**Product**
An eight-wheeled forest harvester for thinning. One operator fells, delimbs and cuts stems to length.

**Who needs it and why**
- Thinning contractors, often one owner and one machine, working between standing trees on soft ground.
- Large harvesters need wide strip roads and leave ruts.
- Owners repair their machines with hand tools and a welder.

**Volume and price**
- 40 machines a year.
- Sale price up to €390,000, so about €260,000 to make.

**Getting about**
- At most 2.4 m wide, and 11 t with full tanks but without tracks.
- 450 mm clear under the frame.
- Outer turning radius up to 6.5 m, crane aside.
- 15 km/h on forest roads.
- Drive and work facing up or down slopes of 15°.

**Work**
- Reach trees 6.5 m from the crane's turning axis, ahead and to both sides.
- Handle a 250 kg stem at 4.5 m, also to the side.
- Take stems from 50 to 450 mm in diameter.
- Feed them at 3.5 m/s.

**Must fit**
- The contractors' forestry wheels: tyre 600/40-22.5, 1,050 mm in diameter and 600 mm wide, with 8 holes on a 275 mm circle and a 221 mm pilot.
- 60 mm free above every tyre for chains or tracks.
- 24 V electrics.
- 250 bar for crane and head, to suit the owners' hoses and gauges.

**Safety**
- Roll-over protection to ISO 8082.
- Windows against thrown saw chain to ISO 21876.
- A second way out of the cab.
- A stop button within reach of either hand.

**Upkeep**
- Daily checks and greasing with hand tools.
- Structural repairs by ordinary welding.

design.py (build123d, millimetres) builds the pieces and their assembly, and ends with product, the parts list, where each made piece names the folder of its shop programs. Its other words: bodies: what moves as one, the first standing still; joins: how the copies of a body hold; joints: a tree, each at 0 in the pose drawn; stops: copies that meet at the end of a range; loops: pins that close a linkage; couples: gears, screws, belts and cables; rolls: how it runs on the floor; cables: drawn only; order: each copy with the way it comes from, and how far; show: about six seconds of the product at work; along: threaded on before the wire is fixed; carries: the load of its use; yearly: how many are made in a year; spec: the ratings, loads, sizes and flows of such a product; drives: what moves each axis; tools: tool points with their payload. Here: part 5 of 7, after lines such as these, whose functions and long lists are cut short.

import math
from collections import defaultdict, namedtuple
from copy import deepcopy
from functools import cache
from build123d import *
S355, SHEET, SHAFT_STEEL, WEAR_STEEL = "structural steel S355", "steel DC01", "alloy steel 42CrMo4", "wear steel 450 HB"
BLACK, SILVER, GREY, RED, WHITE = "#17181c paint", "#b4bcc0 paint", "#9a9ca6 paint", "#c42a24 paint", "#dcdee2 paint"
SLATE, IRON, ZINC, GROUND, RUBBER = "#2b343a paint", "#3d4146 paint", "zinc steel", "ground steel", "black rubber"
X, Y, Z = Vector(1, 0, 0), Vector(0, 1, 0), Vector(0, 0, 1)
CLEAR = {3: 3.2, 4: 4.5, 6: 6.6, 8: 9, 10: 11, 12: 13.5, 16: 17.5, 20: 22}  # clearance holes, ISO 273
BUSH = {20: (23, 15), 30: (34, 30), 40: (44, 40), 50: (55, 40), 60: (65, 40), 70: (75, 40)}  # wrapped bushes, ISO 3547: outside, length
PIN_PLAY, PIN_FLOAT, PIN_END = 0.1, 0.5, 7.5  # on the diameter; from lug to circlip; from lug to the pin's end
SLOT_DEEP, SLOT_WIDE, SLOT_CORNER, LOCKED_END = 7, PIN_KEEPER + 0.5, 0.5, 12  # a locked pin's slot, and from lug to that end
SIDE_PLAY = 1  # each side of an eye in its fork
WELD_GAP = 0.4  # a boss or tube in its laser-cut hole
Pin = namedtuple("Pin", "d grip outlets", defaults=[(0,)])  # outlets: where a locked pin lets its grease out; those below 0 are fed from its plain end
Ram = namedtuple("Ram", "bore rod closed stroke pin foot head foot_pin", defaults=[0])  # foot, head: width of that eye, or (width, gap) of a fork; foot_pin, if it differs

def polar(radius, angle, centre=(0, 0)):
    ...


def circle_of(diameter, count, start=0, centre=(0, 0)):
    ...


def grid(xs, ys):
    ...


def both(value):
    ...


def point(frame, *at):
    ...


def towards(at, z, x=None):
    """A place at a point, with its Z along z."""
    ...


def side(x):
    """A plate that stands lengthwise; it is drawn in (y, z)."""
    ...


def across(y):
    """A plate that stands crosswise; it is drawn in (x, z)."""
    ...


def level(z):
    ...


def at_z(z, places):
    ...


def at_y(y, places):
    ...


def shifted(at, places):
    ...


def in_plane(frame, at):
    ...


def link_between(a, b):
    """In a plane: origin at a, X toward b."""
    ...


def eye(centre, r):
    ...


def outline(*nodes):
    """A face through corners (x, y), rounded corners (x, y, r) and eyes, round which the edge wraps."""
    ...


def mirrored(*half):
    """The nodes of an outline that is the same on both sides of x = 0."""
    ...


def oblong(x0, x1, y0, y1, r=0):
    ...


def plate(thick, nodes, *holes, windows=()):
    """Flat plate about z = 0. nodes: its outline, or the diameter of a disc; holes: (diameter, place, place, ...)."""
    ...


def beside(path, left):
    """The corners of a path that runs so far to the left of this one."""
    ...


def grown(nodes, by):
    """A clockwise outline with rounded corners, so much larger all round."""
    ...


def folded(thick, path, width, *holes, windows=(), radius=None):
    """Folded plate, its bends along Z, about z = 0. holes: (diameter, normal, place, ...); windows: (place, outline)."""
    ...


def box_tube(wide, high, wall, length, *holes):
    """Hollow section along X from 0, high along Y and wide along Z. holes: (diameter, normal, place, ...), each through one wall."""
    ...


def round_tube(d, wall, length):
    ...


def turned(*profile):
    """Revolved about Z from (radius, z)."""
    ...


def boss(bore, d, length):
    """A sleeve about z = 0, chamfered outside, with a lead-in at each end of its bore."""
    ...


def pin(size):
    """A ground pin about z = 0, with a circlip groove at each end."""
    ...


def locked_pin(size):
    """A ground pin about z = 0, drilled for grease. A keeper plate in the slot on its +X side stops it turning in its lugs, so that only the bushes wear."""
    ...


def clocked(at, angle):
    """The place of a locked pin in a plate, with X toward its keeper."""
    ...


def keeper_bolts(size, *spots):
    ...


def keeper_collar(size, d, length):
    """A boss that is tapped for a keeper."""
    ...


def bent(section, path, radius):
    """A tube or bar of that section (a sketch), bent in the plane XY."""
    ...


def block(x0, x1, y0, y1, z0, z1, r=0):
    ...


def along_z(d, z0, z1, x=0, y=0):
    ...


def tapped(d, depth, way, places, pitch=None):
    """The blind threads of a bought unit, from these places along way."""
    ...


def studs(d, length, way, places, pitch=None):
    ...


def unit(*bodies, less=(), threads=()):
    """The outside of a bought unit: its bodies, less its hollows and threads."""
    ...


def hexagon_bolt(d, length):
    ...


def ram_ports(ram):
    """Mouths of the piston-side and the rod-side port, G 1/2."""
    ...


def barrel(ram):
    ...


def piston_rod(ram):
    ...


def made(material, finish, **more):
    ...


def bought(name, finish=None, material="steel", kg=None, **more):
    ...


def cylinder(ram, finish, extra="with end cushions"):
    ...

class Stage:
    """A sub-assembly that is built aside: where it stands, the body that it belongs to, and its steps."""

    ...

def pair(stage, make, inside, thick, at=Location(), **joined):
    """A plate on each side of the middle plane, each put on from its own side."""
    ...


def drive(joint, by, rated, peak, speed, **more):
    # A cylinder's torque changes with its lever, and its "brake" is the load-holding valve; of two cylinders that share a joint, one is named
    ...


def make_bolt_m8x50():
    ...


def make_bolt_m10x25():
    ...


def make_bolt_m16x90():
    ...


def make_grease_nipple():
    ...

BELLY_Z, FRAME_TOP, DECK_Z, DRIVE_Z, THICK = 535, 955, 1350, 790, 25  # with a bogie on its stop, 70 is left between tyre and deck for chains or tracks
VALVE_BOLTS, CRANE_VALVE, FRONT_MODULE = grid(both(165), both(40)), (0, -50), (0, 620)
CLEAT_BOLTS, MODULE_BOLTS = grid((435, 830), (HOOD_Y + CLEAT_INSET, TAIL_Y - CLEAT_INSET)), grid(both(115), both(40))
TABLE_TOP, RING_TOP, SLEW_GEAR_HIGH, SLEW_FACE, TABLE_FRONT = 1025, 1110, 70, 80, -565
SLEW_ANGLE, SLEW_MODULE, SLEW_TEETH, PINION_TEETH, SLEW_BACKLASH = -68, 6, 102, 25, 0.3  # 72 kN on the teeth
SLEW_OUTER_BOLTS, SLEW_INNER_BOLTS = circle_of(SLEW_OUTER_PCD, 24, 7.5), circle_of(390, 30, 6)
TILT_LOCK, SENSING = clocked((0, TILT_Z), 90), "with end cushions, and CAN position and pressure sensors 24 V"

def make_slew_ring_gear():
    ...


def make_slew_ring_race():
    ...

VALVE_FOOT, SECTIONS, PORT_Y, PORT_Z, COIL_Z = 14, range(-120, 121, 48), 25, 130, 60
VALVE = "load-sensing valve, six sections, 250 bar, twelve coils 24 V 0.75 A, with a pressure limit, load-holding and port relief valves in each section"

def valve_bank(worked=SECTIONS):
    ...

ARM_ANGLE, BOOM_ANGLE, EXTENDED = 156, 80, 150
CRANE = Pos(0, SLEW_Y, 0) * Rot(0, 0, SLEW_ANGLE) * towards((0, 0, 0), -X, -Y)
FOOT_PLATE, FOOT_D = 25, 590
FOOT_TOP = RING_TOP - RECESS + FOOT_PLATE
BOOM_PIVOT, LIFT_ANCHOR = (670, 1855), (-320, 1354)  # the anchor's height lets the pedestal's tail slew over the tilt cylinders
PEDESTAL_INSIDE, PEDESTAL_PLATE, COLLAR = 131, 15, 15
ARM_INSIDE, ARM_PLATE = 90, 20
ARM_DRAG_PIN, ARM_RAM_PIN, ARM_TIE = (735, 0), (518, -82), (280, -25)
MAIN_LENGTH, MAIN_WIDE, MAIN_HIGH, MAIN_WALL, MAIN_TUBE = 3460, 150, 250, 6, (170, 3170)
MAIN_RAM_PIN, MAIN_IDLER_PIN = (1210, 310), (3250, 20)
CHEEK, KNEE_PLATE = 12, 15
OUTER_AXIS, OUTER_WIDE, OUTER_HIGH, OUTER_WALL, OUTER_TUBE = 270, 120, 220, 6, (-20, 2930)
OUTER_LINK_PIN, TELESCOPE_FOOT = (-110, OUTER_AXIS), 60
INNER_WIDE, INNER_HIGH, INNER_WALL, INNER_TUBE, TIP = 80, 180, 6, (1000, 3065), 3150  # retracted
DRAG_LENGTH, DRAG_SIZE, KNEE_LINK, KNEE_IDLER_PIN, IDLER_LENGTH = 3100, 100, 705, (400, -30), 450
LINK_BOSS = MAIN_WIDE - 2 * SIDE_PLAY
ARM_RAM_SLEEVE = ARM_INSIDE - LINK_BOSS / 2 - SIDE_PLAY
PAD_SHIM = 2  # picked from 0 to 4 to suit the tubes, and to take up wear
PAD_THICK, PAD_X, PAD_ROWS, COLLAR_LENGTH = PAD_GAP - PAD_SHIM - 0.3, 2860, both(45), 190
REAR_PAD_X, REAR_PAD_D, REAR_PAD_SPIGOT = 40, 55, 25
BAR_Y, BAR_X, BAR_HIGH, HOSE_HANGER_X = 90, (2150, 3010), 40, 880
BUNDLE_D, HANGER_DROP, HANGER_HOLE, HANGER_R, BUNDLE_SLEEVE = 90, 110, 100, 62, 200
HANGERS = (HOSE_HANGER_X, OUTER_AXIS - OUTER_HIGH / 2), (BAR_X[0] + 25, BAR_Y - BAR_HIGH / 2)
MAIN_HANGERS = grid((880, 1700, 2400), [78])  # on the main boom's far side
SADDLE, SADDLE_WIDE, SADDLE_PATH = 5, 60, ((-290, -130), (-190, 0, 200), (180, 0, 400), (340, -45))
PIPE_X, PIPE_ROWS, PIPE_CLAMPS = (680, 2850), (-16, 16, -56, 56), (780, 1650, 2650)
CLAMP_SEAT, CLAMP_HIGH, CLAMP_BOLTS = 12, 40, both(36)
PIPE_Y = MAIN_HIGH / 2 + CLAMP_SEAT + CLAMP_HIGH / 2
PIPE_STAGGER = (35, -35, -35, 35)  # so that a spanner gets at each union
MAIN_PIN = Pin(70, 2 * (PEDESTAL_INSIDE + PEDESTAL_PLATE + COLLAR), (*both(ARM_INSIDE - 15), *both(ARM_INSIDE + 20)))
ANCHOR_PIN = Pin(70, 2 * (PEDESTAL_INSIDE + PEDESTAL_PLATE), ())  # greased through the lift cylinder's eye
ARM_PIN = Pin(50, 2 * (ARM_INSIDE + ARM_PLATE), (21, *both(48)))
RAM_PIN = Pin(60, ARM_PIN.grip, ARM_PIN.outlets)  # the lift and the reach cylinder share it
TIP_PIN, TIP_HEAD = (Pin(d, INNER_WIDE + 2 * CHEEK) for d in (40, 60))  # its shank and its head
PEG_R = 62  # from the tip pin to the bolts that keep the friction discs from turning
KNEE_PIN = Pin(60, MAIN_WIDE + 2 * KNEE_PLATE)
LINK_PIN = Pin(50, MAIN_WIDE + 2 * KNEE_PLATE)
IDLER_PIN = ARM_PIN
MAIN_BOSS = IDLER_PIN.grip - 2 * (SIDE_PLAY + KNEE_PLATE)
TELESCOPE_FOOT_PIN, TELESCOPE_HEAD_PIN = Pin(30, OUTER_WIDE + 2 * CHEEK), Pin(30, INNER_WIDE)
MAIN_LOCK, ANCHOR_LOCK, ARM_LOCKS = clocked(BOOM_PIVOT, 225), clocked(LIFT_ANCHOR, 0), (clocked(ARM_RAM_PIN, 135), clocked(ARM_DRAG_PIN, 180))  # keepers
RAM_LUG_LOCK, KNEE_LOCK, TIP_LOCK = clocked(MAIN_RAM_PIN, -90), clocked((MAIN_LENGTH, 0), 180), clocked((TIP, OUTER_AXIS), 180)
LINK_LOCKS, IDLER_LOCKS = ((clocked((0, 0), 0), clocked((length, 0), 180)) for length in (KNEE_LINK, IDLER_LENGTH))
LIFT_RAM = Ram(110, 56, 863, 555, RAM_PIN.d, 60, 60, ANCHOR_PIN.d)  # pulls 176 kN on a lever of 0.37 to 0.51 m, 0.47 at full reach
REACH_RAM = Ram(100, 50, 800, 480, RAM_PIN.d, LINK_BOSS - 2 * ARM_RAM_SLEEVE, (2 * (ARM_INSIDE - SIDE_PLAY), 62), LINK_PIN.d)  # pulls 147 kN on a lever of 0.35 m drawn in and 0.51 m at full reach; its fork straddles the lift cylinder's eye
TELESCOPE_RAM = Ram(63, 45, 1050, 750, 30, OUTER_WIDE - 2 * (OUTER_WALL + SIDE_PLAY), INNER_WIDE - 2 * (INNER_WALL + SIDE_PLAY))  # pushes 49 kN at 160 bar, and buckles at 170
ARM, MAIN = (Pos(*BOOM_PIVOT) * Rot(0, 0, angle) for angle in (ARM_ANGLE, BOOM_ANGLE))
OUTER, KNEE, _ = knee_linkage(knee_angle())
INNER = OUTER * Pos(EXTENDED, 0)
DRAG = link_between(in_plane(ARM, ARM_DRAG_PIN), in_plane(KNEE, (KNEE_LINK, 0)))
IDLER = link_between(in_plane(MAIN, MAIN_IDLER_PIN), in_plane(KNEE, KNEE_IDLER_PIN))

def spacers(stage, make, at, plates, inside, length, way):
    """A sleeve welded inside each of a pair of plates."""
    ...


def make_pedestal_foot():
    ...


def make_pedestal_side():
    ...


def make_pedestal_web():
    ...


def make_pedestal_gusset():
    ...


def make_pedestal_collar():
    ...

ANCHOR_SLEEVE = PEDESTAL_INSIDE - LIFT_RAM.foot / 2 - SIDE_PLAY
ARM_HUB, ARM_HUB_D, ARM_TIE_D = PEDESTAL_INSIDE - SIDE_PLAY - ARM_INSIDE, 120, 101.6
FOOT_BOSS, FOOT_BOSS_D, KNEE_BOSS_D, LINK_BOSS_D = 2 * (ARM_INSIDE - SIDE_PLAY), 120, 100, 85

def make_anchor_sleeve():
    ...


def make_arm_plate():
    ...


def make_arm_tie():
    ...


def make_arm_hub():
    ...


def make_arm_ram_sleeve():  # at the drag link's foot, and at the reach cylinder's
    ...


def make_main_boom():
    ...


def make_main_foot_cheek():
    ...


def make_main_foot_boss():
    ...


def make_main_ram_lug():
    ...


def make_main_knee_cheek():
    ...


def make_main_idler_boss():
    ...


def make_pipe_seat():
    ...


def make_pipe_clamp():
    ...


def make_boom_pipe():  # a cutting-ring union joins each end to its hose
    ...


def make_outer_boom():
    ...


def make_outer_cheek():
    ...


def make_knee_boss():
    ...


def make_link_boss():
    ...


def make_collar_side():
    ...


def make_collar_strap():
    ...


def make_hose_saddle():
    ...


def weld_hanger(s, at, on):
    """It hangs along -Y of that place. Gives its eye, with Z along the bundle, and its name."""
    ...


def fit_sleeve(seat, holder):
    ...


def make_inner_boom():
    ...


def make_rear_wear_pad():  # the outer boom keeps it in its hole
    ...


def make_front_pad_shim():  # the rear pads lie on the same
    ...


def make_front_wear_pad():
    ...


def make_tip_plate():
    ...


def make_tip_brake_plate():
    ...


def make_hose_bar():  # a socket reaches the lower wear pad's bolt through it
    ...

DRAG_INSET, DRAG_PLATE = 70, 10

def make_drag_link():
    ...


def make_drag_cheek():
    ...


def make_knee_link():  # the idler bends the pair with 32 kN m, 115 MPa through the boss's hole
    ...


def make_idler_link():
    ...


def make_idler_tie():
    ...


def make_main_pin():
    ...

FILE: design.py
@made(SHAFT_STEEL, GROUND)
def make_anchor_pin():
    return locked_pin(ANCHOR_PIN)


@made(SHAFT_STEEL, GROUND)
def make_arm_pin():
    return locked_pin(ARM_PIN)


@made(SHAFT_STEEL, GROUND)
def make_ram_pin():
    return locked_pin(RAM_PIN)


@made(SHAFT_STEEL, GROUND)
def make_knee_pin():
    return locked_pin(KNEE_PIN)


@made(SHAFT_STEEL, GROUND)
def make_link_pin():
    return locked_pin(LINK_PIN)


@made(SHAFT_STEEL, GROUND)
def make_telescope_foot_pin():
    return pin(TELESCOPE_FOOT_PIN)


@cylinder(LIFT_RAM, BLACK, SENSING)
def make_lift_barrel():
    return unit(barrel(LIFT_RAM), towards((0, 0.95 * LIFT_RAM.foot_pin - 0.5, 0), Y) * make_grease_nipple())


@cylinder(LIFT_RAM, "chrome", SENSING)
def make_lift_rod():
    return piston_rod(LIFT_RAM)


@cylinder(REACH_RAM, BLACK, SENSING)
def make_reach_barrel():
    return barrel(REACH_RAM)


@cylinder(REACH_RAM, "chrome", SENSING)
def make_reach_rod():
    return piston_rod(REACH_RAM)


ELBOW_Y, ELBOW_ROWS, WITH_ELBOWS = 76, (-20, 20), f"{SENSING}, ports G 3/4 with elbows toward the foot"


@cylinder(TELESCOPE_RAM, BLACK, WITH_ELBOWS)
def make_telescope_barrel():
    elbows = [(block(x - 18, x + 18, y - 10, ELBOW_Y - 16, -18, 18), block(x - 18, x + 18, ELBOW_Y - 20, ELBOW_Y + 20, z - 20, z + 20)) for (x, y, _), z in zip(ram_ports(TELESCOPE_RAM), ELBOW_ROWS)]
    return unit(barrel(TELESCOPE_RAM), *elbows[0], *elbows[1])


@cylinder(TELESCOPE_RAM, "chrome", WITH_ELBOWS)
def make_telescope_rod():
    return piston_rod(TELESCOPE_RAM)


def build_pedestal():
    s = Stage("pedestal", CRANE)
    foot = s.put(make_pedestal_foot, towards((0, FOOT_TOP - FOOT_PLATE / 2, 0), Y, X))
    web = s.put(make_pedestal_web, way=Y, weld=foot)
    sides = pair(s, make_pedestal_side, PEDESTAL_INSIDE, PEDESTAL_PLATE, weld=[foot, web])
    for hand, wall in zip((1, -1), sides):
        s.put_all(make_pedestal_gusset, [towards((x, 0, 0), -X * hand, Z * hand) for x in both(110)], Z * hand, weld=[foot, wall])
        s.put(make_pedestal_collar, MAIN_LOCK * level(hand * (MAIN_PIN.grip - COLLAR) / 2), Z * hand, weld=wall)
    spacers(s, make_anchor_sleeve, LIFT_ANCHOR, sides, PEDESTAL_INSIDE, ANCHOR_SLEEVE, -X)
    ring = s.within(towards((0, 0, 0), Y, X))
    ring.step([ring.copy(make_slew_ring_gear), ring.copy(make_slew_ring_race, Rot(0, 0, 90 - SLEW_ANGLE), "tilt base")], -Z)
    ring.bolts(make_bolt_m16x90, at_z(RING_TOP - SLEW_GEAR_HIGH, SLEW_OUTER_BOLTS), -Z)
    return s


def build_arm():
    s = Stage("lower arm", CRANE * ARM)
    tie = s.put(make_arm_tie, Pos(*ARM_TIE))
    plates = pair(s, make_arm_plate, ARM_INSIDE, ARM_PLATE, weld=tie)
    hubs = [s.put(make_arm_hub, Pos(0, 0, hand * (ARM_INSIDE + ARM_HUB / 2)), Z * hand, weld=wall) for hand, wall in zip((1, -1), plates)]
    spacers(s, make_arm_ram_sleeve, ARM_DRAG_PIN, plates, ARM_INSIDE, ARM_RAM_SLEEVE, X)
    for hand, hub in zip((1, -1), hubs):
        s.bushes(70, hub, (0, 0, hand * (ARM_INSIDE + ARM_HUB / 2)), Z * hand, ARM_HUB)
    return s


def build_main_boom():
    s, back = Stage("main boom", CRANE * MAIN), MAIN_HIGH / 2
    tube = s.put(make_main_boom, Pos(MAIN_TUBE[0], 0))
    foot = s.put(make_main_foot_boss, weld=pair(s, make_main_foot_cheek, MAIN_WIDE / 2, CHEEK, weld=tube))
    idler = s.put(make_main_idler_boss, Pos(*MAIN_IDLER_PIN), weld=pair(s, make_main_knee_cheek, MAIN_WIDE / 2, KNEE_PLATE, weld=tube))
    spacers(s, make_arm_ram_sleeve, MAIN_RAM_PIN, pair(s, make_main_ram_lug, MAIN_WIDE / 2, KNEE_PLATE, weld=tube), MAIN_WIDE / 2, ARM_RAM_SLEEVE, Y)
    s.put_all(make_pipe_seat, [towards((x, back + CLAMP_SEAT / 2, 0), Y, X) for x in PIPE_CLAMPS], Y, weld=tube)
    seats = [Pos(*at, MAIN_WIDE / 2) * Rot(-90, 0, 0) for at in MAIN_HANGERS]
    hangers = [weld_hanger(s, at, tube) for at in seats]
    s.bushes(70, foot, (0, 0, 0), Z, FOOT_BOSS)
    s.bushes(50, idler, MAIN_IDLER_PIN, Z, MAIN_BOSS)
    for hanger in hangers:
        fit_sleeve(*hanger)
    clamps = s.put_all(make_pipe_clamp, [Pos(x, back + CLAMP_SEAT) for x in PIPE_CLAMPS], Y)
    for x, z in zip(PIPE_STAGGER, PIPE_ROWS):
        s.put(make_boom_pipe, towards((sum(PIPE_X) / 2 + x, PIPE_Y, z), X), X, clamp=clamps)
    s.bolts(make_bolt_m8x50, at_y(back + CLAMP_SEAT + CLAMP_HIGH, grid(PIPE_CLAMPS, CLAMP_BOLTS)), Y)
    return s


def build_inner_boom():
    s = Stage("inner boom", CRANE * INNER)
    tube = s.put(make_inner_boom, Pos(INNER_TUBE[0], OUTER_AXIS))
    tips = [s.put(make, level(hand * (INNER_WIDE + CHEEK) / 2), Z * hand, weld=tube) for make, hand in ((make_tip_plate, 1), (make_tip_brake_plate, -1))]
    bar = s.put(make_hose_bar, Pos(BAR_X[0], BAR_Y), -Y, weld=tips)
    seat, hanger = weld_hanger(s, Pos(*HANGERS[1]), bar)
    s.put(make_hose_saddle, Pos(*HANGERS[1]) * Pos(0, -HANGER_DROP - HANGER_R - SADDLE / 2), -Y, weld=hanger)
    fit_sleeve(seat, hanger)
    for way, out, rows in ((Z, INNER_WIDE / 2, PAD_ROWS), (Y, INNER_HIGH / 2, [0])):
        for hand in (1, -1):
            seats = [towards(Vector(INNER_TUBE[0] + REAR_PAD_X, OUTER_AXIS + y) + way * hand * out, way * hand, X) for y in rows]
            s.put_all(make_front_pad_shim, [at * level(PAD_SHIM / 2) for at in seats], way * hand)
            s.put_all(make_rear_wear_pad, [at * level(PAD_SHIM) for at in seats], way * hand, press=tube)
    foot, head = (TELESCOPE_FOOT - EXTENDED, OUTER_AXIS, 0), (TELESCOPE_FOOT + TELESCOPE_RAM.closed, OUTER_AXIS, 0)
    ram = s.ram("telescope", TELESCOPE_RAM, (make_telescope_barrel, make_telescope_rod), ("outer boom", foot), ("inner boom", head), Z, -X)
    s.pin(make_crank_pin, TELESCOPE_HEAD_PIN, head, Z)
    s.joint("telescope", "outer boom", "inner boom", (TIP, OUTER_AXIS, 0), X, (-EXTENDED, TELESCOPE_RAM.stroke - EXTENDED), "slide")
    drive("telescope", ram, 31000, 49000, 600)
    return s


def build_outer_boom(inner):
    s = Stage("outer boom", CRANE * OUTER)
    tube = s.put(make_outer_boom, Pos(OUTER_TUBE[0], OUTER_AXIS))
    cheeks = pair(s, make_outer_cheek, OUTER_WIDE / 2, CHEEK, weld=tube)
    knee, heel = s.put(make_knee_boss, weld=cheeks), s.put(make_link_boss, Pos(*OUTER_LINK_PIN), weld=cheeks)
    straps = [s.put(make_collar_strap, towards((0, OUTER_AXIS + hand * (OUTER_HIGH / 2 + 4), 0), Y, X), Y * hand, weld=tube) for hand in (1, -1)]
    pair(s, make_collar_side, OUTER_WIDE / 2, 8, Pos(0, OUTER_AXIS), weld=[tube, *straps])
    fit_sleeve(*weld_hanger(s, Pos(*HANGERS[0]), tube))
    s.bushes(60, knee, (0, 0, 0), Z, LINK_BOSS)
    s.bushes(50, heel, OUTER_LINK_PIN, Z, LINK_BOSS)
    s.fit(inner, X)
    s.pin(make_telescope_foot_pin, TELESCOPE_FOOT_PIN, (TELESCOPE_FOOT, OUTER_AXIS, 0), Z)
    for way, out, rows in ((Z, OUTER_WIDE / 2, PAD_ROWS), (Y, OUTER_HIGH / 2, [0])):
        for hand in (1, -1):
            seats = [Vector(PAD_X, OUTER_AXIS + y) + way * hand * out for y in rows]
            for make, deep in ((make_front_wear_pad, PAD_SHIM), (make_front_pad_shim, PAD_SHIM / 2)):
                s.put_all(make, [towards(at - way * hand * (OUTER_WALL + deep), way * hand, X) for at in seats], [X * 115, Z * hand * 300 if way == Z else Y * 300 if hand > 0 else Z * 300])
            s.bolts(make_bolt_m10x25, [at + way * hand * 8 for at in seats], way * hand)
    return s


def build_drag_link():
    s = Stage("drag link", CRANE * DRAG)
    tube = s.put(make_drag_link, Pos(DRAG_INSET, 0))
    ends = (Location(), Pos(DRAG_LENGTH, 0) * Rot(0, 0, 180))
    bosses = [s.put(make_link_boss, end, weld=pair(s, make_drag_cheek, DRAG_SIZE / 2, DRAG_PLATE, end, weld=tube)) for end in ends]
    for end, holder in zip(ends, bosses):
        s.bushes(50, holder, end.position, Z, LINK_BOSS)
    return s


def build_knee_link():
    s = Stage("knee link", CRANE * KNEE)
    middle = s.put(make_main_idler_boss, Pos(*KNEE_IDLER_PIN))
    pair(s, make_knee_link, MAIN_WIDE / 2, KNEE_PLATE, weld=middle)
    s.bushes(50, middle, KNEE_IDLER_PIN, Z, MAIN_BOSS)
    return s


def build_idler_link():
    s = Stage("idler link", CRANE * IDLER)
    pair(s, make_idler_link, MAIN_BOSS / 2 + SIDE_PLAY, KNEE_PLATE, weld=s.put(make_idler_tie, Pos(260, 0)))
    return s


def raise_crane(machine):
    """Lower arm, booms, links and cylinders go onto the pedestal."""
    s = machine.within(CRANE, "pedestal")
    on = lambda frame, at: point(frame, *at)
    pivot, ram_pin, drag_foot, ram_lug = Vector(BOOM_PIVOT), on(ARM, ARM_RAM_PIN), on(ARM, ARM_DRAG_PIN), on(MAIN, MAIN_RAM_PIN)
    knee, heel, drag_head = on(MAIN, (MAIN_LENGTH, 0)), on(OUTER, OUTER_LINK_PIN), on(KNEE, (KNEE_LINK, 0))
    idler_foot, idler_head = on(MAIN, MAIN_IDLER_PIN), on(KNEE, KNEE_IDLER_PIN)
    s.fit(build_arm(), Y)
    s.fit(build_main_boom(), X + Y)
    s.locked_pin(make_main_pin, MAIN_PIN, MAIN_LOCK)
    lift = s.ram("lift", LIFT_RAM, (make_lift_barrel, make_lift_rod), ("pedestal", LIFT_ANCHOR), ("lower arm", ram_pin), Z, 1)
    s.locked_pin(make_anchor_pin, ANCHOR_PIN, ANCHOR_LOCK)
    reach = s.ram("reach", REACH_RAM, (make_reach_barrel, make_reach_rod), ("main boom", ram_lug), ("lower arm", ram_pin), -Z, Y - X)
    s.locked_pin(make_link_pin, LINK_PIN, MAIN * RAM_LUG_LOCK, "main boom")
    s.locked_pin(make_ram_pin, RAM_PIN, ARM * ARM_LOCKS[0], "lower arm")
    s.fit(build_outer_boom(build_inner_boom()), X + Y)
    s.locked_pin(make_knee_pin, KNEE_PIN, MAIN * KNEE_LOCK, "main boom")
    s.fit(build_knee_link(), Y - X)
    s.locked_pin(make_link_pin, LINK_PIN, KNEE * LINK_LOCKS[0], "knee link")
    s.fit(build_idler_link(), -X - Y)
    for at in IDLER_LOCKS:
        s.locked_pin(make_arm_pin, IDLER_PIN, IDLER * at, "idler link")
    s.fit(build_drag_link(), -X)
    s.locked_pin(make_link_pin, LINK_PIN, KNEE * LINK_LOCKS[1], "knee link")
    s.locked_pin(make_arm_pin, ARM_PIN, ARM * ARM_LOCKS[1], "lower arm")
    s.joint("lift", "pedestal", "lower arm", pivot, Z, (-55, 10))
    s.joint("reach", "lower arm", "main boom", pivot, -Z, (-27, 28))
    s.joint("knee", "main boom", "outer boom", knee, Z)
    s.joint("knee link", "outer boom", "knee link", heel, Z)
    s.joint("drag link", "lower arm", "drag link", drag_foot, Z)
    s.joint("idler link", "main boom", "idler link", idler_foot, Z)
    s.loop(["drag link", "knee link"], drag_head, Z)
    s.loop(["idler link", "knee link"], idler_head, Z)
    drive("lift", lift, 72000, 83000, 20)
    drive("reach", reach, 66000, 73000, 15)


# ---------------------------------------------------------------- Swing link, rotator and tilt frame

HEAD_TURN, HEAD_TILT = -6, 35
LINK_DROP, ROTATOR_DROP, HEAD_PIVOT_DROP, DAMPER, LINK_PLATE = 165, 397, 950, 10, 25
SWING = CRANE * Pos(*in_plane(INNER, (TIP, OUTER_AXIS)))
ROTATOR = SWING * towards((0, -LINK_DROP, 0), Y, X)  # from its pin, which lies along X; Z is up
HANGER = Pos(point(ROTATOR, 0, 0, -ROTATOR_DROP)) * Rot(0, 0, HEAD_TURN) * across(0)  # from the rotator's flange: Y up, Z along the tilt pin
# A swing brake: the tip pin's head slides in one cheek of its fork, and a nut behind three disc springs draws it against disc, boss, disc and the other cheek.
# Set 2.4 from free, the springs press with 21 kN, and the two linings brake with 520 N m; the nut takes up their wear
BRAKE_GAP, TIP_HEAD_END, TIP_SPIGOT, TIP_TAIL, TIP_THREAD, TIP_PITCH, TIP_NUT = 2, 16, 10, 46, 39, 2, 24
BRAKE_SPRINGS, SPRING_OUTSIDE, SPRING_INSIDE, SPRING_THICK, SPRING_FREE, SPRING_SET = 3, 80, 41, 5, 6.7, 5.9
TIP_SHOULDER, TIP_FLAT = INNER_WIDE / 2 - BRAKE_GAP, TIP_PIN.grip / 2 - 2
SWING_BOSS, SWING_BOSS_D, ROTATOR_BOLTS = INNER_WIDE - 2 * DAMPER - BRAKE_GAP, 80, circle_of(170, 6)
TILT_FRAME_INSIDE, TILT_FRAME_PLATE, HEAD_PIVOT_N = 215, 15, 330
TILT_CRANK, TILT_SLEEVE, SLEEVE_D = polar(140, 95, (0, -HEAD_PIVOT_DROP)), 39, 60
HEAD_TILT_RAM, HEAD_TILT_W, HEAD_LUG = Ram(50, 30, 466, 250, 30, 40, 40), 180, (-520, 620)
HEAD_PIVOT_PIN, HEAD_LUG_PIN = Pin(50, 2 * (TILT_FRAME_INSIDE + TILT_FRAME_PLATE + COLLAR), both(165)), Pin(30, 2 * HEAD_TILT_W + HEAD_TILT_RAM.foot)
SWAY_LOCK, HEAD_PIVOT_LOCK = clocked((0, 0), 90), clocked((0, -HEAD_PIVOT_DROP), 90)
CRANK_PIN = Pin(30, HEAD_TILT_RAM.head + SIDE_PLAY + TILT_SLEEVE)  # the same pin as at the telescope cylinder's head


@made(S355, BLACK)
def make_swing_link_half():
    slot, middle = (LINK_PLATE + WELD_GAP) / 2, -LINK_DROP / 2
    return plate(LINK_PLATE, (eye((0, 0), 58), (-32, -108), (-slot, -108), (-slot, middle), (slot, middle), (slot, -108), (32, -108)), (SWING_BOSS_D + WELD_GAP, (0, 0)))


@made(S355, BLACK)
def make_swing_boss():
    return boss(BUSH[40][0], SWING_BOSS_D, SWING_BOSS)


@bought(f"swing damper: friction disc 40 x 90 x {DAMPER}, 3 mm sintered lining on a steel back with torque tab", "grey steel")
def make_swing_damper():  # its back lies on z = 0
    back, bore = DAMPER - 3, TIP_PIN.d / 2 + 0.1
    return unit(level(back / 2) * plate(back, (eye((0, 0), 45), eye((PEG_R, 0), 13)), (10.2, (PEG_R, 0))), along_z(SWING_BOSS_D, 0, DAMPER),
                less=[turned((0, 0), (bore + 1, 0), (bore, 1), (bore, DAMPER), (0, DAMPER))])


@bought(f"disc spring DIN 2093 A, {SPRING_OUTSIDE} x {SPRING_INSIDE} x {SPRING_THICK}, {SPRING_FREE} high when free, 33600 N", "blackened spring steel", "spring steel")
def make_brake_spring():  # drawn as it is set
    rise = SPRING_SET - SPRING_THICK
    return turned((SPRING_OUTSIDE / 2, 0), (SPRING_OUTSIDE / 2, SPRING_THICK), (SPRING_INSIDE / 2 + 1, SPRING_SET), (SPRING_INSIDE / 2, SPRING_SET), (SPRING_INSIDE / 2, rise), (SPRING_OUTSIDE / 2 - 1, 0))


TIP_NUT_THREAD = tapped(TIP_THREAD, TIP_NUT, Z, [(0, 0, 0)], TIP_PITCH)


@bought(f"self-locking thin nut M{TIP_THREAD} x {TIP_PITCH}, 60 across flats", ZINC, threads=TIP_NUT_THREAD)
def make_brake_nut():
    return unit(extrude(outline(*circle_of(69.3, 6)), amount=TIP_NUT - 5, dir=Z), along_z(58, 0, TIP_NUT), threads=TIP_NUT_THREAD)


@made(SHAFT_STEEL, GROUND)
def make_tip_pin():  # the keeper lies on a flat of its head, and leaves it free to slide
    head, shank, thread = (TIP_HEAD.d - PIN_PLAY) / 2, (TIP_PIN.d - PIN_PLAY) / 2, TIP_THREAD / 2
    top, step, end = TIP_PIN.grip / 2 + TIP_HEAD_END, -TIP_PIN.grip / 2 - TIP_SPIGOT, -TIP_PIN.grip / 2 - TIP_TAIL
    with BuildPart() as part:
        with BuildSketch(Plane.XZ):
            add(outline((0, end), (thread - 1.5, end), (thread, end + 1.5), (thread, step - 1), (shank, step), (shank, TIP_SHOULDER, 1), (head - 1, TIP_SHOULDER), (head, TIP_SHOULDER + 1),
                        (head, top - 1), (head - 1, top), (0, top)))
        revolve(axis=Axis.Z)
        with Locations((TIP_HEAD.d / 2 - SLOT_DEEP, 0, TIP_FLAT)):
            Box(SLOT_DEEP, TIP_HEAD.d, top, align=(Align.MIN, Align.CENTER, Align.MIN), mode=Mode.SUBTRACT)
    return part.part


@bought("wrapped bronze bush 40 x 44 x 50, with graphite-filled pockets, runs dry", "bronze", "phosphor bronze")
def make_swing_bush():  # grease would get onto the linings
    return round_tube(BUSH[40][0], (BUSH[40][0] - 40) / 2, 50)


ROTATOR_NAME = "hydraulic vane motor, rotator for 4.5 t, 2 kNm, 280 degrees between its own stops, with CAN angle sensor, fork 80 for a 40/60 brake pin, and flange 6 x M16"
FORK_THREADS = [*tapped(10, CHEEK, -X, [(TIP_PIN.grip / 2, y, -z) for y, z in (*keeper_bolts(TIP_HEAD, SWAY_LOCK), (0, PEG_R))]), *tapped(10, CHEEK, X, [(-TIP_PIN.grip / 2, 0, -PEG_R)])]
ROTATOR_THREADS = tapped(16, 30, Z, at_z(-ROTATOR_DROP, ROTATOR_BOLTS))


@bought(ROTATOR_NAME, BLACK, "cast steel", 42, threads=FORK_THREADS)
def make_rotator():
    low, fork = 40 - ROTATOR_DROP, (eye((0, 0), 55), (-70, -90), (70, -90))
    return unit(turned((45.1, low), (100, low), (110, low + 10), (110, low + 60), (102, low + 66), (102, -190), (110, -184), (110, -140), (88, -80), (0, -80), (0, -180), (80.2, -180), (80.2, -300), (45.1, -300)),
                *[side(x) * plate(CHEEK, fork, (size.d, (0, 0))) for x, size in zip(both((INNER_WIDE + CHEEK) / 2), (TIP_PIN, TIP_HEAD))], block(-135, -90, -50, 50, -185, -135, 5), threads=FORK_THREADS)


@bought(ROTATOR_NAME, "grey steel", kg=20, threads=ROTATOR_THREADS)
def make_rotator_shaft():
    return unit(along_z(215, -ROTATOR_DROP, 34 - ROTATOR_DROP), along_z(90, -ROTATOR_DROP, -290), along_z(160, -299.8, -180.2), threads=ROTATOR_THREADS)


@made(S355, GREY)
def make_tilt_frame_side():
    return plate(TILT_FRAME_PLATE, ((170, 0, 60), (-240, 0, 300), (-500, -60, 70), (-490, -320, 300), (-430, -480, 300), (-230, -810, 300), eye((0, -HEAD_PIVOT_DROP), 70), eye(TILT_CRANK, 44),
                                    (-130, -740, 100), (-320, -460, 150), (-330, -290, 120), (-120, -180, 200), (170, -130, 60)),
                 (HEAD_PIVOT_PIN.d, (0, -HEAD_PIVOT_DROP)), (SLEEVE_D + WELD_GAP, TILT_CRANK))


@made(S355, GREY)
def make_tilt_frame_top():
    return plate(20, oblong(-200, 125, *both(TILT_FRAME_INSIDE)), (CLEAR[16], *ROTATOR_BOLTS), (100, (0, 0)))


@made(S355, GREY)
def make_tilt_frame_back():
    return folded(6, ((-201, -12), (-485, -72), (-476, -330)), 2 * TILT_FRAME_INSIDE, radius=45)


@made(S355, GREY)
def make_tilt_frame_collar():
    return keeper_collar(HEAD_PIVOT_PIN, 120, COLLAR)


@made(S355, GREY)
def make_tilt_sleeve():
    return boss(CRANK_PIN.d, SLEEVE_D, TILT_SLEEVE)


@made(SHAFT_STEEL, GROUND)
def make_head_pivot_pin():
    return locked_pin(HEAD_PIVOT_PIN)


@made(SHAFT_STEEL, GROUND)
def make_head_lug_pin():
    return pin(HEAD_LUG_PIN)


@made(SHAFT_STEEL, GROUND)
def make_crank_pin():
    return pin(CRANK_PIN)


@cylinder(HEAD_TILT_RAM, BLACK)
def make_head_tilt_barrel():
    return barrel(HEAD_TILT_RAM)


@cylinder(HEAD_TILT_RAM, "chrome")
def make_head_tilt_rod():
    return piston_rod(HEAD_TILT_RAM)


# ---------------------------------------------------------------- Felling head
# It is drawn about a stem of 160: X along it toward the top knife, Y toward the head's back, Z across. Crosswise plates are drawn in (z, y).

HEAD = HANGER * Pos(0, -HEAD_PIVOT_DROP) * Rot(0, 0, HEAD_TILT) * Pos(0, -HEAD_PIVOT_N)
BED_N, BED, BODY_INSIDE, BODY_PLATE, BODY_REAR, BODY_TOP, KEEL_TOP = 85, 10, 118, 12, -560, 405, 205
BULKHEADS, HEAD_BULKHEAD, LOW_BULKHEAD, HEAD_DECK_N, HEAD_DECK, HEAD_DECK_HALF, HEAD_DECK_X = (15, 350, 570), 20, 262, 363, 12, 210, (171, 580)
HEAD_DECK_TOP, ARM_AXIS, ARM_BOSS_D, PIVOT_BOSS, PIVOT_BOSS_D = HEAD_DECK_N + HEAD_DECK, (140, 195), 80, 110, 90
GRIP_FOOT, GRIP_PLATE, GRIP_EYE, RIB, RAIL, RAIL_N = (185, 305), 10, 26, 15, 10, HEAD_DECK_N - 30
ROLLER_GAP, KNIFE_GAP = (BULKHEADS[1] - HEAD_BULKHEAD / 2 - HEAD_DECK_X[0]) / 2 - RIB, (BULKHEADS[2] - BULKHEADS[1] - HEAD_BULKHEAD - RIB) / 2
RIBS = HEAD_DECK_X[0] + RIB / 2, HEAD_DECK_X[0] + 1.5 * RIB + ROLLER_GAP, (BULKHEADS[1] + BULKHEADS[2]) / 2
ROLLER_LANES, KNIFE_LANES = ([rib + x for x in both((RIB + gap) / 2)] for rib, gap in zip(RIBS[1:], (ROLLER_GAP, KNIFE_GAP)))
ROLLER_RAM, KNIFE_RAM = Ram(50, 25, 291.5, 80, 20, ROLLER_GAP - 2 * SIDE_PLAY, GRIP_EYE), Ram(50, 25, 270, 134, 20, KNIFE_GAP - 2 * SIDE_PLAY, GRIP_EYE)
GAUGE_RAM, GRIP_ANCHOR_PIN = Ram(50, 25, 252, 46, 20, GRIP_EYE, GRIP_EYE), Pin(20, HEAD_DECK_X[1] - HEAD_DECK_X[0])
GRIP_PIN, HEAD_ARM_PIN = Pin(20, GRIP_EYE + 2 * (SIDE_PLAY + GRIP_PLATE)), Pin(40, BULKHEADS[2] - BULKHEADS[0] + HEAD_BULKHEAD, both(215))
HEAD_ARM_LOCKS = [clocked((w, ARM_AXIS[1]), 90) for w in both(ARM_AXIS[0])]
# A roller arm is drawn with its roller square to the bed, as on a stem of 170; on thinner stems the rollers lean in and press them to the bed.
# Rollers and knives close on a stem of 45. The knives reach past the middle of every stem up to 520, and pull it to the bed harder than the rollers
# push a thick one off: above 450 the controller halves the rollers' pressure, which leaves 5.6 kN against 4.5 on each side at 520.
ROLLER_X, ROLLER_W, ROLLER_N, ROLLER_LEAN = 175, 248, 10, 1.7
ROLLER_D, ROLLER_DRUM, ROLLER_LONG, ROLLER_RINGS, FIRST_RING_N, RING_PITCH, SPIKES = 325, 273, 185, 6, -26, 22, 20
ROLLER_LEVER, KNIFE_LEVER = polar(80, 80, ARM_AXIS), polar(80, 58, ARM_AXIS)
ROLLER_RANGE, KNIFE_RANGE, KNIFE_BOSS_D = (-21.4, 38), (-31, 81), 70
MOTOR_PLATE_N, MOTOR_FACE, FEED_BOLTS = 110, -70, circle_of(100, 6, 30)
BLADE, BLADE_WIDE, BEVEL, TOP_KNIFE_R, TOP_KNIFE_PATH = 12, 80, 30, 266, ((125, 56.5), (0, 107), (-125, 56.5))
STEM_R, KNIFE_R, KNIFE_ARC, KNIFE_TAIL, KNIFE_WEB_W = 80, 280, 80, 110, 172
KNIFE_END = in_plane(Rot(0, 0, -KNIFE_ARC / 2), (KNIFE_TAIL, KNIFE_R))
KNIFE_PATH = mirrored(KNIFE_END, (0, KNIFE_R / math.cos(math.radians(KNIFE_ARC / 2))))
KNIFE = Pos(*polar(KNIFE_R - BLADE / 2 - STEM_R, 135, (0, BED_N - STEM_R))) * Rot(0, 0, 185)
GRIP_GUARD, GRIP_GUARD_X, GRIP_GUARD_N = 4, (205, 540), 275
GRIP_GUARD_BOLTS = grid((GRIP_GUARD_X[0] + 15, GRIP_GUARD_X[1] - 15), [RAIL_N + 15])
CHAIN_OIL_AT, CHAIN_OIL_BOX, CHAIN_OIL_DEEP, CHAIN_OIL_END, CHAIN_OIL_FILLER = (-470, 180), 160, 130, 10, (50, 50)  # 3 l
GAUGE_AT, GAUGE_PIVOT, GAUGE_HEAD, GAUGE_FOOT, GAUGE_D, GAUGE_BOSS_D = (-190, 160), (-330, 190), (-330, 320), (-60, 300), 160, 60
GAUGE_PIN, GAUGE_BOLTS, GAUGE_HUB_BOLTS, BACK_BOLTS = Pin(30, 2 * (BODY_INSIDE + BODY_PLATE)), circle_of(32, 4), circle_of(72, 4, 45), grid((-400, 30), both(80))
COVER_X, COVER_TOP, COVER_HALF, COVER_WALL = (205, 540), 660, 196, 3
HOSE_ENTRY, INLET_W = (455, 550), 110  # the bundle comes in on the far side, along the tilt axis, so that tilting only twists it
HEAD_COVER_BOLTS, HEAD_VALVE_X, HEAD_MODULE_X = grid((COVER_X[0] - 19, COVER_X[1] + 19), both(172)), 300, 472

SERVICE_AT, SERVICE_LIDS, SERVICE_LID_BOLTS, COVER_SIDE, SERVICE_GASKET = (sum(COVER_X) / 2, 520), grid(both(66), [0]), grid(both(46), both(88)), 6, 2
SERVICE_BOLTS = [at for lid in SERVICE_LIDS for at in shifted(lid, SERVICE_LID_BOLTS)]


def crosswise(x, hand=1):
    return towards((x, 0, 0), -X * hand, Z * hand)


def flat_at(y, x=0, z=0):
    return towards((x, y, z), Y, X)


def turned_across(x, places):
    return [(x + y, z) for z, y in places]


@made(S355, RED)
def make_head_bed():
    waist = [(w, ROLLER_X + x, 30) for w, x in ((45, -115), (25, -65), (25, 65), (45, 115))]  # the rollers close past it
    half = ((BODY_INSIDE, BODY_REAR), (BODY_INSIDE, -70), (45, -20, 30), *waist, (45, BULKHEADS[2] - HEAD_BULKHEAD / 2))
    return plate(BED, [(x, z, *r) for z, x, *r in mirrored(*half)], windows=[oblong(GAUGE_AT[0] - 85, GAUGE_AT[0] + 85, -32, 32, 10)])


@made(S355, RED)
def make_head_side():
    face, end, band = BULKHEADS[0] - HEAD_BULKHEAD / 2, BULKHEADS[1] - HEAD_BULKHEAD / 2, RAIL_N
    return plate(BODY_PLATE, ((BODY_REAR, BED_N), (-70, BED_N, 20), (-30, 150, 20), (face, 150), (face, LOW_BULKHEAD), (120, LOW_BULKHEAD, 20), (165, band, 10), (end, band), (end, HEAD_DECK_N),
                              (160, HEAD_DECK_N, 15), (110, BODY_TOP, 30), (-430, BODY_TOP, 15), eye(HEAD_LUG, 46), (BODY_REAR, 540)),
                 (PIVOT_BOSS_D + WELD_GAP, (0, HEAD_PIVOT_N)), (SLEEVE_D + WELD_GAP, HEAD_LUG), (GAUGE_PIN.d, GAUGE_PIVOT), (64, (-470, 300)))


ANCHOR_EDGE = eye(GRIP_FOOT, 25), (HEAD_DECK_HALF - RAIL, RAIL_N), (HEAD_DECK_HALF - RAIL, HEAD_DECK_N - 4), (162, HEAD_DECK_N - 4), (156, HEAD_DECK_N)  # stepped down under the valve cover's bolts
ANCHOR_HOLES = GRIP_ANCHOR_PIN.d, *grid(both(GRIP_FOOT[0]), GRIP_FOOT[1:])


def head_bulkhead(half, *holes, windows=()):
    return plate(HEAD_BULKHEAD, mirrored(*half), (HEAD_ARM_PIN.d, *grid(both(ARM_AXIS[0]), ARM_AXIS[1:])), *holes, windows=windows)


@made(S355, RED)
def make_head_rear_bulkhead():
    return head_bulkhead(((45, BED_N + BED), eye(ARM_AXIS, 48), (BODY_INSIDE + BODY_PLATE + 4, LOW_BULKHEAD)))


@made(S355, RED)
def make_head_middle_bulkhead():
    return head_bulkhead(((45, BED_N + BED), eye(ARM_AXIS, 48), *ANCHOR_EDGE), ANCHOR_HOLES, windows=[oblong(-85, 85, KEEL_TOP + 3, RAIL_N, 15)])


@made(S355, RED)
def make_head_front_bulkhead():
    end, crown, _ = beside(TOP_KNIFE_PATH, BLADE / 2 - 2)
    return head_bulkhead(((0, crown[1], TOP_KNIFE_R - BLADE / 2 + 2), end, eye(ARM_AXIS, 48), *ANCHOR_EDGE), ANCHOR_HOLES, (10, *keeper_bolts(HEAD_ARM_PIN, *HEAD_ARM_LOCKS)))


def bay(k):
    return BULKHEADS[k] + HEAD_BULKHEAD / 2, BULKHEADS[k + 1] - HEAD_BULKHEAD / 2


@made(S355, RED)
def make_roller_keel():
    return plate(THICK, oblong(*bay(0), BED_N + BED, KEEL_TOP))


@made(S355, RED)
def make_knife_keel():
    return plate(THICK, oblong(*bay(1), BED_N + BED, KEEL_TOP))


@made(S355, RED)
def make_head_deck():
    return plate(HEAD_DECK, oblong(*HEAD_DECK_X, *both(HEAD_DECK_HALF)), (8, *HEAD_COVER_BOLTS), (10, *turned_across(HEAD_VALVE_X, VALVE_BOLTS)), (6, *turned_across(HEAD_MODULE_X, MODULE_BOLTS)))


@made(S355, RED)
def make_head_rail():
    return plate(RAIL, oblong(*HEAD_DECK_X, RAIL_N, HEAD_DECK_N), (8, *GRIP_GUARD_BOLTS))


@made(S355, GREY)
def make_grip_guard():
    x0, x1 = GRIP_GUARD_X
    return plate(GRIP_GUARD, ((x0, GRIP_GUARD_N, 12), (x1, GRIP_GUARD_N, 12), (x1, HEAD_DECK_N, 8), (x1 - 30, HEAD_DECK_N, 8), (x1 - 30, RAIL_N, 8),
                              (x0 + 30, RAIL_N, 8), (x0 + 30, HEAD_DECK_N, 8), (x0, HEAD_DECK_N, 8)), (CLEAR[8], *GRIP_GUARD_BOLTS))


@made(S355, RED)
def make_grip_rib():  # it ties the two anchor pins together across the head, in line with the cylinders' 49 kN
    outside, inside = BODY_INSIDE + BODY_PLATE + WELD_GAP, BODY_INSIDE - 4
    return plate(RIB, mirrored(*ANCHOR_EDGE, (outside, HEAD_DECK_N), (outside, RAIL_N), (inside, RAIL_N), (inside, HEAD_DECK_N)), ANCHOR_HOLES)


@made(S355, RED)
def make_chain_oil_tank():
    return box_tube(CHAIN_OIL_BOX, CHAIN_OIL_BOX, 4, CHAIN_OIL_DEEP, (10, Y, (CHAIN_OIL_DEEP / 2, CHAIN_OIL_BOX / 2, 0)))


@made(S355, RED)
def make_chain_oil_tank_end():
    return plate(CHAIN_OIL_END, oblong(*both(CHAIN_OIL_BOX / 2), *both(CHAIN_OIL_BOX / 2), 8), (20, CHAIN_OIL_FILLER))


FILLER_THREAD = studs(20, 12, -Z, [(0, 0, 0)])


@bought("filler plug M20 x 12 with seal and breather valve", ZINC, threads=FILLER_THREAD)
def make_chain_oil_plug():
    return hexagon_bolt(20, 12)


@made(S355, RED)
def make_head_pivot_boss():
    return boss(BUSH[50][0], PIVOT_BOSS_D, PIVOT_BOSS)


@made(S355, RED)
def make_head_lug_tie():
    return round_tube(SLEEVE_D, 10, HEAD_LUG_PIN.grip - 2 * (HEAD_TILT_RAM.foot + SIDE_PLAY + TILT_SLEEVE))


@made(S355, RED)
def make_head_cross_bar():
    return plate(BODY_PLATE, oblong(-15, 15, *both(BODY_INSIDE)), (8, *grid([0], both(BACK_BOLTS[1][1]))))


@made(SHEET, RED)
def make_head_back_cover():
    return plate(3, oblong(BACK_BOLTS[0][0] - 20, BACK_BOLTS[-1][0] + 20, *both(BODY_INSIDE + BODY_PLATE - 2), 10), (CLEAR[8], *BACK_BOLTS))


def blade(path, radius):
    """A rolled blade; its edge lies at +Z on the inside of the curve, and the outside is ground back."""
    half, thick = BLADE_WIDE / 2, BLADE / 2
    return bent(outline((-half, -thick), (half, -thick), (half - BLADE / math.tan(math.radians(BEVEL)), thick), (-half, thick)), path, radius)


@made(WEAR_STEEL, GREY)
def make_top_knife():
    return blade(TOP_KNIFE_PATH, TOP_KNIFE_R)


@made(WEAR_STEEL, GREY)
def make_knife():
    return blade(KNIFE_PATH, KNIFE_R)


@made(S355, GREY)
def make_knife_arm():
    behind = lambda depth: [in_plane(KNIFE, at) for at in beside(KNIFE_PATH, -BLADE / 2 - depth)]
    tip, crown, heel = behind(0)
    return plate(GRIP_PLATE, (heel, (*crown, KNIFE_R + BLADE / 2), tip, behind(10)[0], (*behind(40)[1], KNIFE_R + 40), (215, -10, 100), eye(KNIFE_LEVER, 22), eye(ARM_AXIS, 52)),
                 (KNIFE_BOSS_D + WELD_GAP, ARM_AXIS), (GRIP_PIN.d, KNIFE_LEVER))


@made(S355, GREY)
def make_knife_arm_web():  # it boxes the two arms against the branches' push along the stem
    return plate(GRIP_PLATE, oblong(*both(GRIP_PIN.grip / 2 - GRIP_PLATE), 0, 165))


def bay_boss(k):
    start, end = bay(k)
    return end - start - 2 * SIDE_PLAY


@made(S355, GREY)
def make_knife_boss():
    return boss(BUSH[40][0], KNIFE_BOSS_D, bay_boss(1))


@made(S355, GREY)
def make_roller_arm_boss():
    return boss(BUSH[40][0], ARM_BOSS_D, bay_boss(0))


@made(S355, GREY)
def make_roller_arm_cheek():
    seat = MOTOR_PLATE_N + 20
    return plate(CHEEK, (eye(ARM_AXIS, 52), (ROLLER_W - 115, seat), (ROLLER_W + 45, seat), (ROLLER_W + 45, seat + 12)), (ARM_BOSS_D + WELD_GAP, ARM_AXIS))


@made(S355, GREY)
def make_roller_lever():
    return plate(GRIP_PLATE, (eye(ARM_AXIS, 52), eye(ROLLER_LEVER, 22)), (ARM_BOSS_D + WELD_GAP, ARM_AXIS), (GRIP_PIN.d, ROLLER_LEVER))


@made(S355, GREY)
def make_feed_motor_plate():
    return plate(20, (eye((0, 0), 105), (-120, 97), (-120, -97)), (60, (0, 0)), (CLEAR[12], *FEED_BOLTS))


FEED_MOTOR = "radial piston feed motor 400 cm3, 250 bar, flange output"
FEED_CASE_THREADS, FEED_SHAFT_THREADS = tapped(12, 25, -Z, at_z(MOTOR_PLATE_N, FEED_BOLTS)), tapped(12, 32, Z, at_z(MOTOR_FACE, FEED_BOLTS))


@bought(FEED_MOTOR, BLACK, "cast iron", 22, threads=FEED_CASE_THREADS)
def make_feed_motor():
    return unit(turned((35.1, MOTOR_FACE + 35), (70, MOTOR_FACE + 35), (100, 0), (100, MOTOR_PLATE_N), (28, MOTOR_PLATE_N), (28, MOTOR_PLATE_N + 30), (0, MOTOR_PLATE_N + 30), (0, 60.2), (70.2, 60.2),
                       (70.2, 9.8), (35.1, 9.8)), threads=FEED_CASE_THREADS)


@bought(FEED_MOTOR, GROUND, kg=9, threads=FEED_SHAFT_THREADS)
def make_feed_motor_shaft():
    return unit(along_z(135, MOTOR_FACE, MOTOR_FACE + 34), along_z(70, MOTOR_FACE, 20), along_z(140, 10, 60), threads=FEED_SHAFT_THREADS)


def star(root, tip, teeth):
    return [polar((tip, root)[k % 2] / 2, 180 * k / teeth) for k in range(2 * teeth)]


@made(S355, IRON)
def make_roller_drum():
    return round_tube(ROLLER_DRUM, 5, ROLLER_LONG)


@made(S355, IRON)
def make_roller_disc():
    return plate(12, ROLLER_DRUM - 10 - WELD_GAP, (50, (0, 0)), (CLEAR[12], *FEED_BOLTS), (40, *circle_of(190, 6)))


@made(WEAR_STEEL, IRON)
def make_spike_ring():
    return plate(8, star(ROLLER_DRUM + 18, ROLLER_D, SPIKES), (ROLLER_DRUM + WELD_GAP, (0, 0)))


@made(SHAFT_STEEL, GROUND)
def make_head_arm_pin():
    return locked_pin(HEAD_ARM_PIN)


@made(SHAFT_STEEL, GROUND)
def make_grip_pin():
    return pin(GRIP_PIN)


@made(SHAFT_STEEL, GROUND)
def make_grip_anchor_pin():
    return pin(GRIP_ANCHOR_PIN)


@cylinder(ROLLER_RAM, BLACK)
def make_roller_arm_barrel():
    return barrel(ROLLER_RAM)


@cylinder(ROLLER_RAM, "chrome")
def make_roller_arm_rod():
    return piston_rod(ROLLER_RAM)


@cylinder(KNIFE_RAM, BLACK, "with potentiometer")
def make_knife_barrel():
    return barrel(KNIFE_RAM)


@cylinder(KNIFE_RAM, "chrome", "with potentiometer")
def make_knife_rod():
    return piston_rod(KNIFE_RAM)


@cylinder(GAUGE_RAM, BLACK)
def make_gauge_barrel():
    return barrel(GAUGE_RAM)


@cylinder(GAUGE_RAM, "chrome")
def make_gauge_rod():
    return piston_rod(GAUGE_RAM)


@made(S355, RED)
def make_gauge_lug():
    face = BULKHEADS[0] - HEAD_BULKHEAD / 2
    return plate(GRIP_PLATE, (eye(GAUGE_FOOT, 22), (face, 190), (face, LOW_BULKHEAD)), (GRIP_PIN.d, GAUGE_FOOT))


@made(S355, GREY)
def make_gauge_arm():
    return plate(GRIP_PLATE, (eye(GAUGE_PIVOT, 42), eye(GAUGE_AT, 48), (-290, 235, 30), eye(GAUGE_HEAD, 22)), (GAUGE_BOSS_D + WELD_GAP, GAUGE_PIVOT), (50, GAUGE_AT),
                 (GRIP_PIN.d, GAUGE_HEAD), (6, *shifted(GAUGE_AT, GAUGE_HUB_BOLTS)))


@made(S355, GREY)
def make_gauge_boss():
    return boss(BUSH[30][0], GAUGE_BOSS_D, 2 * (BODY_INSIDE - SIDE_PLAY))


@made(WEAR_STEEL, ZINC)
def make_measuring_wheel():
    return plate(8, star(GAUGE_D - 18, GAUGE_D + 4, 24), (CLEAR[6], *GAUGE_BOLTS))


@made(SHAFT_STEEL, GROUND)
def make_gauge_pin():
    return pin(GAUGE_PIN)


GAUGE_HUB, GAUGE_FACE = "measuring wheel hub on two ball bearings, with magnetic encoder 24 V, 100 pulses", GRIP_PIN.grip / 2
GAUGE_THREADS = tapped(6, 9, Z, at_z(4, GAUGE_BOLTS))


@bought(GAUGE_HUB, "aluminium", "aluminium 6061-T6")
def make_gauge_hub():
    z = GAUGE_FACE
    return unit(along_z(88, z, z + 8), along_z(49.8, z - 9, z + 55), less=[along_z(25.1, z - 9, z + 30), along_z(36.2, z + 19.9, z + 30.1), *[along_z(CLEAR[6], z, z + 8, *at) for at in GAUGE_HUB_BOLTS]])


@bought(GAUGE_HUB, GROUND, threads=GAUGE_THREADS)
def make_gauge_spindle():
    return unit(along_z(46, 4, 14), along_z(25, 4, GAUGE_FACE + 30), along_z(36, GAUGE_FACE + 20, GAUGE_FACE + 30), threads=GAUGE_THREADS)


SAW_SECTION, KNIFE_SECTION, ROLLER_SECTION, REDUCED_AT = 2, 3, 4, 24  # beside the saw's and the rollers' sections lie the ports of the reducing valves


@bought(f"{VALVE}, side inlet block for 240 l/min, pressure-control spools for rollers and knives, and reducing valves of 50 bar for the saw's feed and 15 bar for the measuring wheel", BLACK, "cast iron", 35)
def make_head_valve():
    y, z = HOSE_ENTRY[0] - HEAD_VALVE_X, HOSE_ENTRY[1] - HEAD_DECK_TOP
    inlet = side(INLET_W + 18) * plate(36, ((42, 100), (y + 45, 100, 10), (y + 45, z + 40, 10), (y - 50, z + 40, 10), (42, 130)))
    return unit(valve_bank(), inlet, *[along_z(16, 100, PORT_Z, SECTIONS[n] + REDUCED_AT, y) for n in (SAW_SECTION, ROLLER_SECTION) for y in both(PORT_Y)])


@made(SHEET, WHITE)
def make_valve_cover():
    (x0, x1), low, top, half = COVER_X, HEAD_DECK_TOP + COVER_WALL / 2, COVER_TOP - COVER_WALL / 2, COVER_WALL / 2
    return folded(COVER_WALL, ((HEAD_DECK_X[0], low), (x0 + half, low), (x0 + half, top), (x1 - half, top), (x1 - half, low), (HEAD_DECK_X[1] - 1, low)), 2 * COVER_HALF,
                  (CLEAR[8], Y, *[(x, low, z) for x, z in HEAD_COVER_BOLTS]), windows=[(crosswise(x0 + half), oblong(-150, 150, 538, 622, 12))])


def service_openings(at):
    return [oblong(x - 46, x + 46, y - 75, y + 75, 15) for x, y in shifted(at, SERVICE_LIDS)]


def valve_cover_side(*holes, windows=()):
    (x0, x1), low = COVER_X, HEAD_DECK_TOP + 1
    return plate(COVER_SIDE, ((x0, low), (x1, low), (x1, COVER_TOP, 9), (x0, COVER_TOP, 9)), *holes, windows=windows)


@made(S355, WHITE)
def make_valve_cover_side():
    return valve_cover_side((6, *shifted(SERVICE_AT, SERVICE_BOLTS)), windows=service_openings(SERVICE_AT))


@made(S355, WHITE)
def make_valve_cover_hose_side():
    return valve_cover_side((HANGER_HOLE, HOSE_ENTRY))


@made("rubber NBR", RUBBER)
def make_service_lid_gasket():
    return plate(SERVICE_GASKET, oblong(-145, 145, -122, 122, 20), (CLEAR[6], *SERVICE_BOLTS), windows=service_openings((0, 0)))


@made(SHEET, SILVER)
def make_service_lid():
    return plate(3, oblong(-58, 58, -100, 100, 12), (CLEAR[6], *SERVICE_LID_BOLTS))


# The saw is drawn from the saw plate's rear face, Z rearward; the bar from the sprocket, along X.
SAW_AT, SAW_HOME, SAW_SWEEP, SAW_PLATE, SAW_ROOM, SAW_RIM = (215, 200), -40, 118, 12, 110, 5
SAW_BOX = ((-310, 200, 40), (-310, 380, 25), (370, 380, 60), (810, -200, 40), (700, -345, 40), (150, 85, 80), (-130, 85, 60))
SAW_RIM_PATH = [at[:2] for at in grown(SAW_BOX, -8)[:5]]
SAW_RIM_PATH[0], SAW_RIM_PATH[4] = (SAW_RIM_PATH[0][0], 230), in_plane(link_between(*SAW_RIM_PATH[3:5]), (130, 0))
SAW_TABS = [link_between(*SAW_RIM_PATH[k:k + 2]) * Pos(along, -SAW_RIM / 2 - 18) for k, along in ((1, 90), (1, 560), (2, 150), (2, 620))]
HOLDER_REACH, HOLDER_HALF = 150, 25  # the bar holder stays out of the wood: the bark of a stem of 520 is 172 from the saw's axis
HOME_SWITCH_AT, BAR_BOLTS = polar(128, SAW_HOME, SAW_AT), grid((85, HOLDER_REACH - HOLDER_HALF), [0])
SAW_BOLTS, SWITCH_HOLES = shifted(SAW_AT, grid(both(60), both(60))), shifted(HOME_SWITCH_AT, grid(both(12), [0]))
SAW_RAM, SAW_FOOT, SAW_CRANK, SAW_RAM_Z, SAW_SLEEVE = Ram(40, 20, 369, 225, 20, 26, 32), (-265, 290), polar(130, 189), 33, 31
HOLDER_Z, BAR_Z, BAR_LONG, BAR_THICK, SAW_SPROCKET_R, NOSE_R, DRIVE_LINK = (50, 65), 72.2, 655, 6.4, 45, 35, 8  # chain 0.404 inch; it cuts through 520 lying on the bed
SAW_FOOT_PIN, SAW_CRANK_PIN = Pin(20, SAW_SLEEVE + SIDE_PLAY + SAW_RAM.foot), Pin(20, SAW_RAM.head + SIDE_PLAY + HOLDER_Z[1] - HOLDER_Z[0])
SAW = crosswise(BODY_REAR - SAW_PLATE)
BAR = Pos(*SAW_AT) * Rot(0, 0, SAW_HOME)


@made(S355, RED)
def make_saw_plate():
    return plate(SAW_PLATE, SAW_BOX, (112, SAW_AT), (CLEAR[10], *SAW_BOLTS), (CLEAR[8], *SWITCH_HOLES), (45 + WELD_GAP, SAW_FOOT), (40, (-40, 335)))


@made(S355, RED)
def make_saw_rim():
    return folded(SAW_RIM, SAW_RIM_PATH, SAW_ROOM, radius=25)


@made(S355, RED)
def make_saw_cover():
    return plate(4, SAW_BOX, (CLEAR[10], *[in_plane(tab, (0, 0)) for tab in SAW_TABS]))


@made(S355, RED)
def make_saw_cover_tab():
    return plate(CHEEK, ((-25, 18), (-16, -18, 10), (16, -18, 10), (25, 18)), (10, (0, 0)))


@made(S355, RED)
def make_saw_ram_sleeve():
    return boss(SAW_FOOT_PIN.d, 45, SAW_SLEEVE)


SAW_UNIT = "saw unit: bent-axis motor 19 cm3, 8,500 rpm, with check valve against running back, rim sprocket, chain oiler, and swinging bar holder with chain tensioner"
SAW_THREADS, BAR_THREADS = tapped(10, 14, Z, at_z(0, shifted((-SAW_AT[0], -SAW_AT[1]), SAW_BOLTS))), tapped(10, 17, -Z, at_z(BAR_Z - BAR_THICK / 2, BAR_BOLTS))


@bought(SAW_UNIT, BLACK, "cast iron", 11, threads=SAW_THREADS)
def make_saw_motor():
    return unit(block(-75, 75, -75, 75, 0, 14), along_z(110, -190, 0), along_z(56, 14, 45), along_z(66, 28, 36), less=[along_z(30.2, -100, 45), along_z(60.4, -100.2, -69.8)], threads=SAW_THREADS)
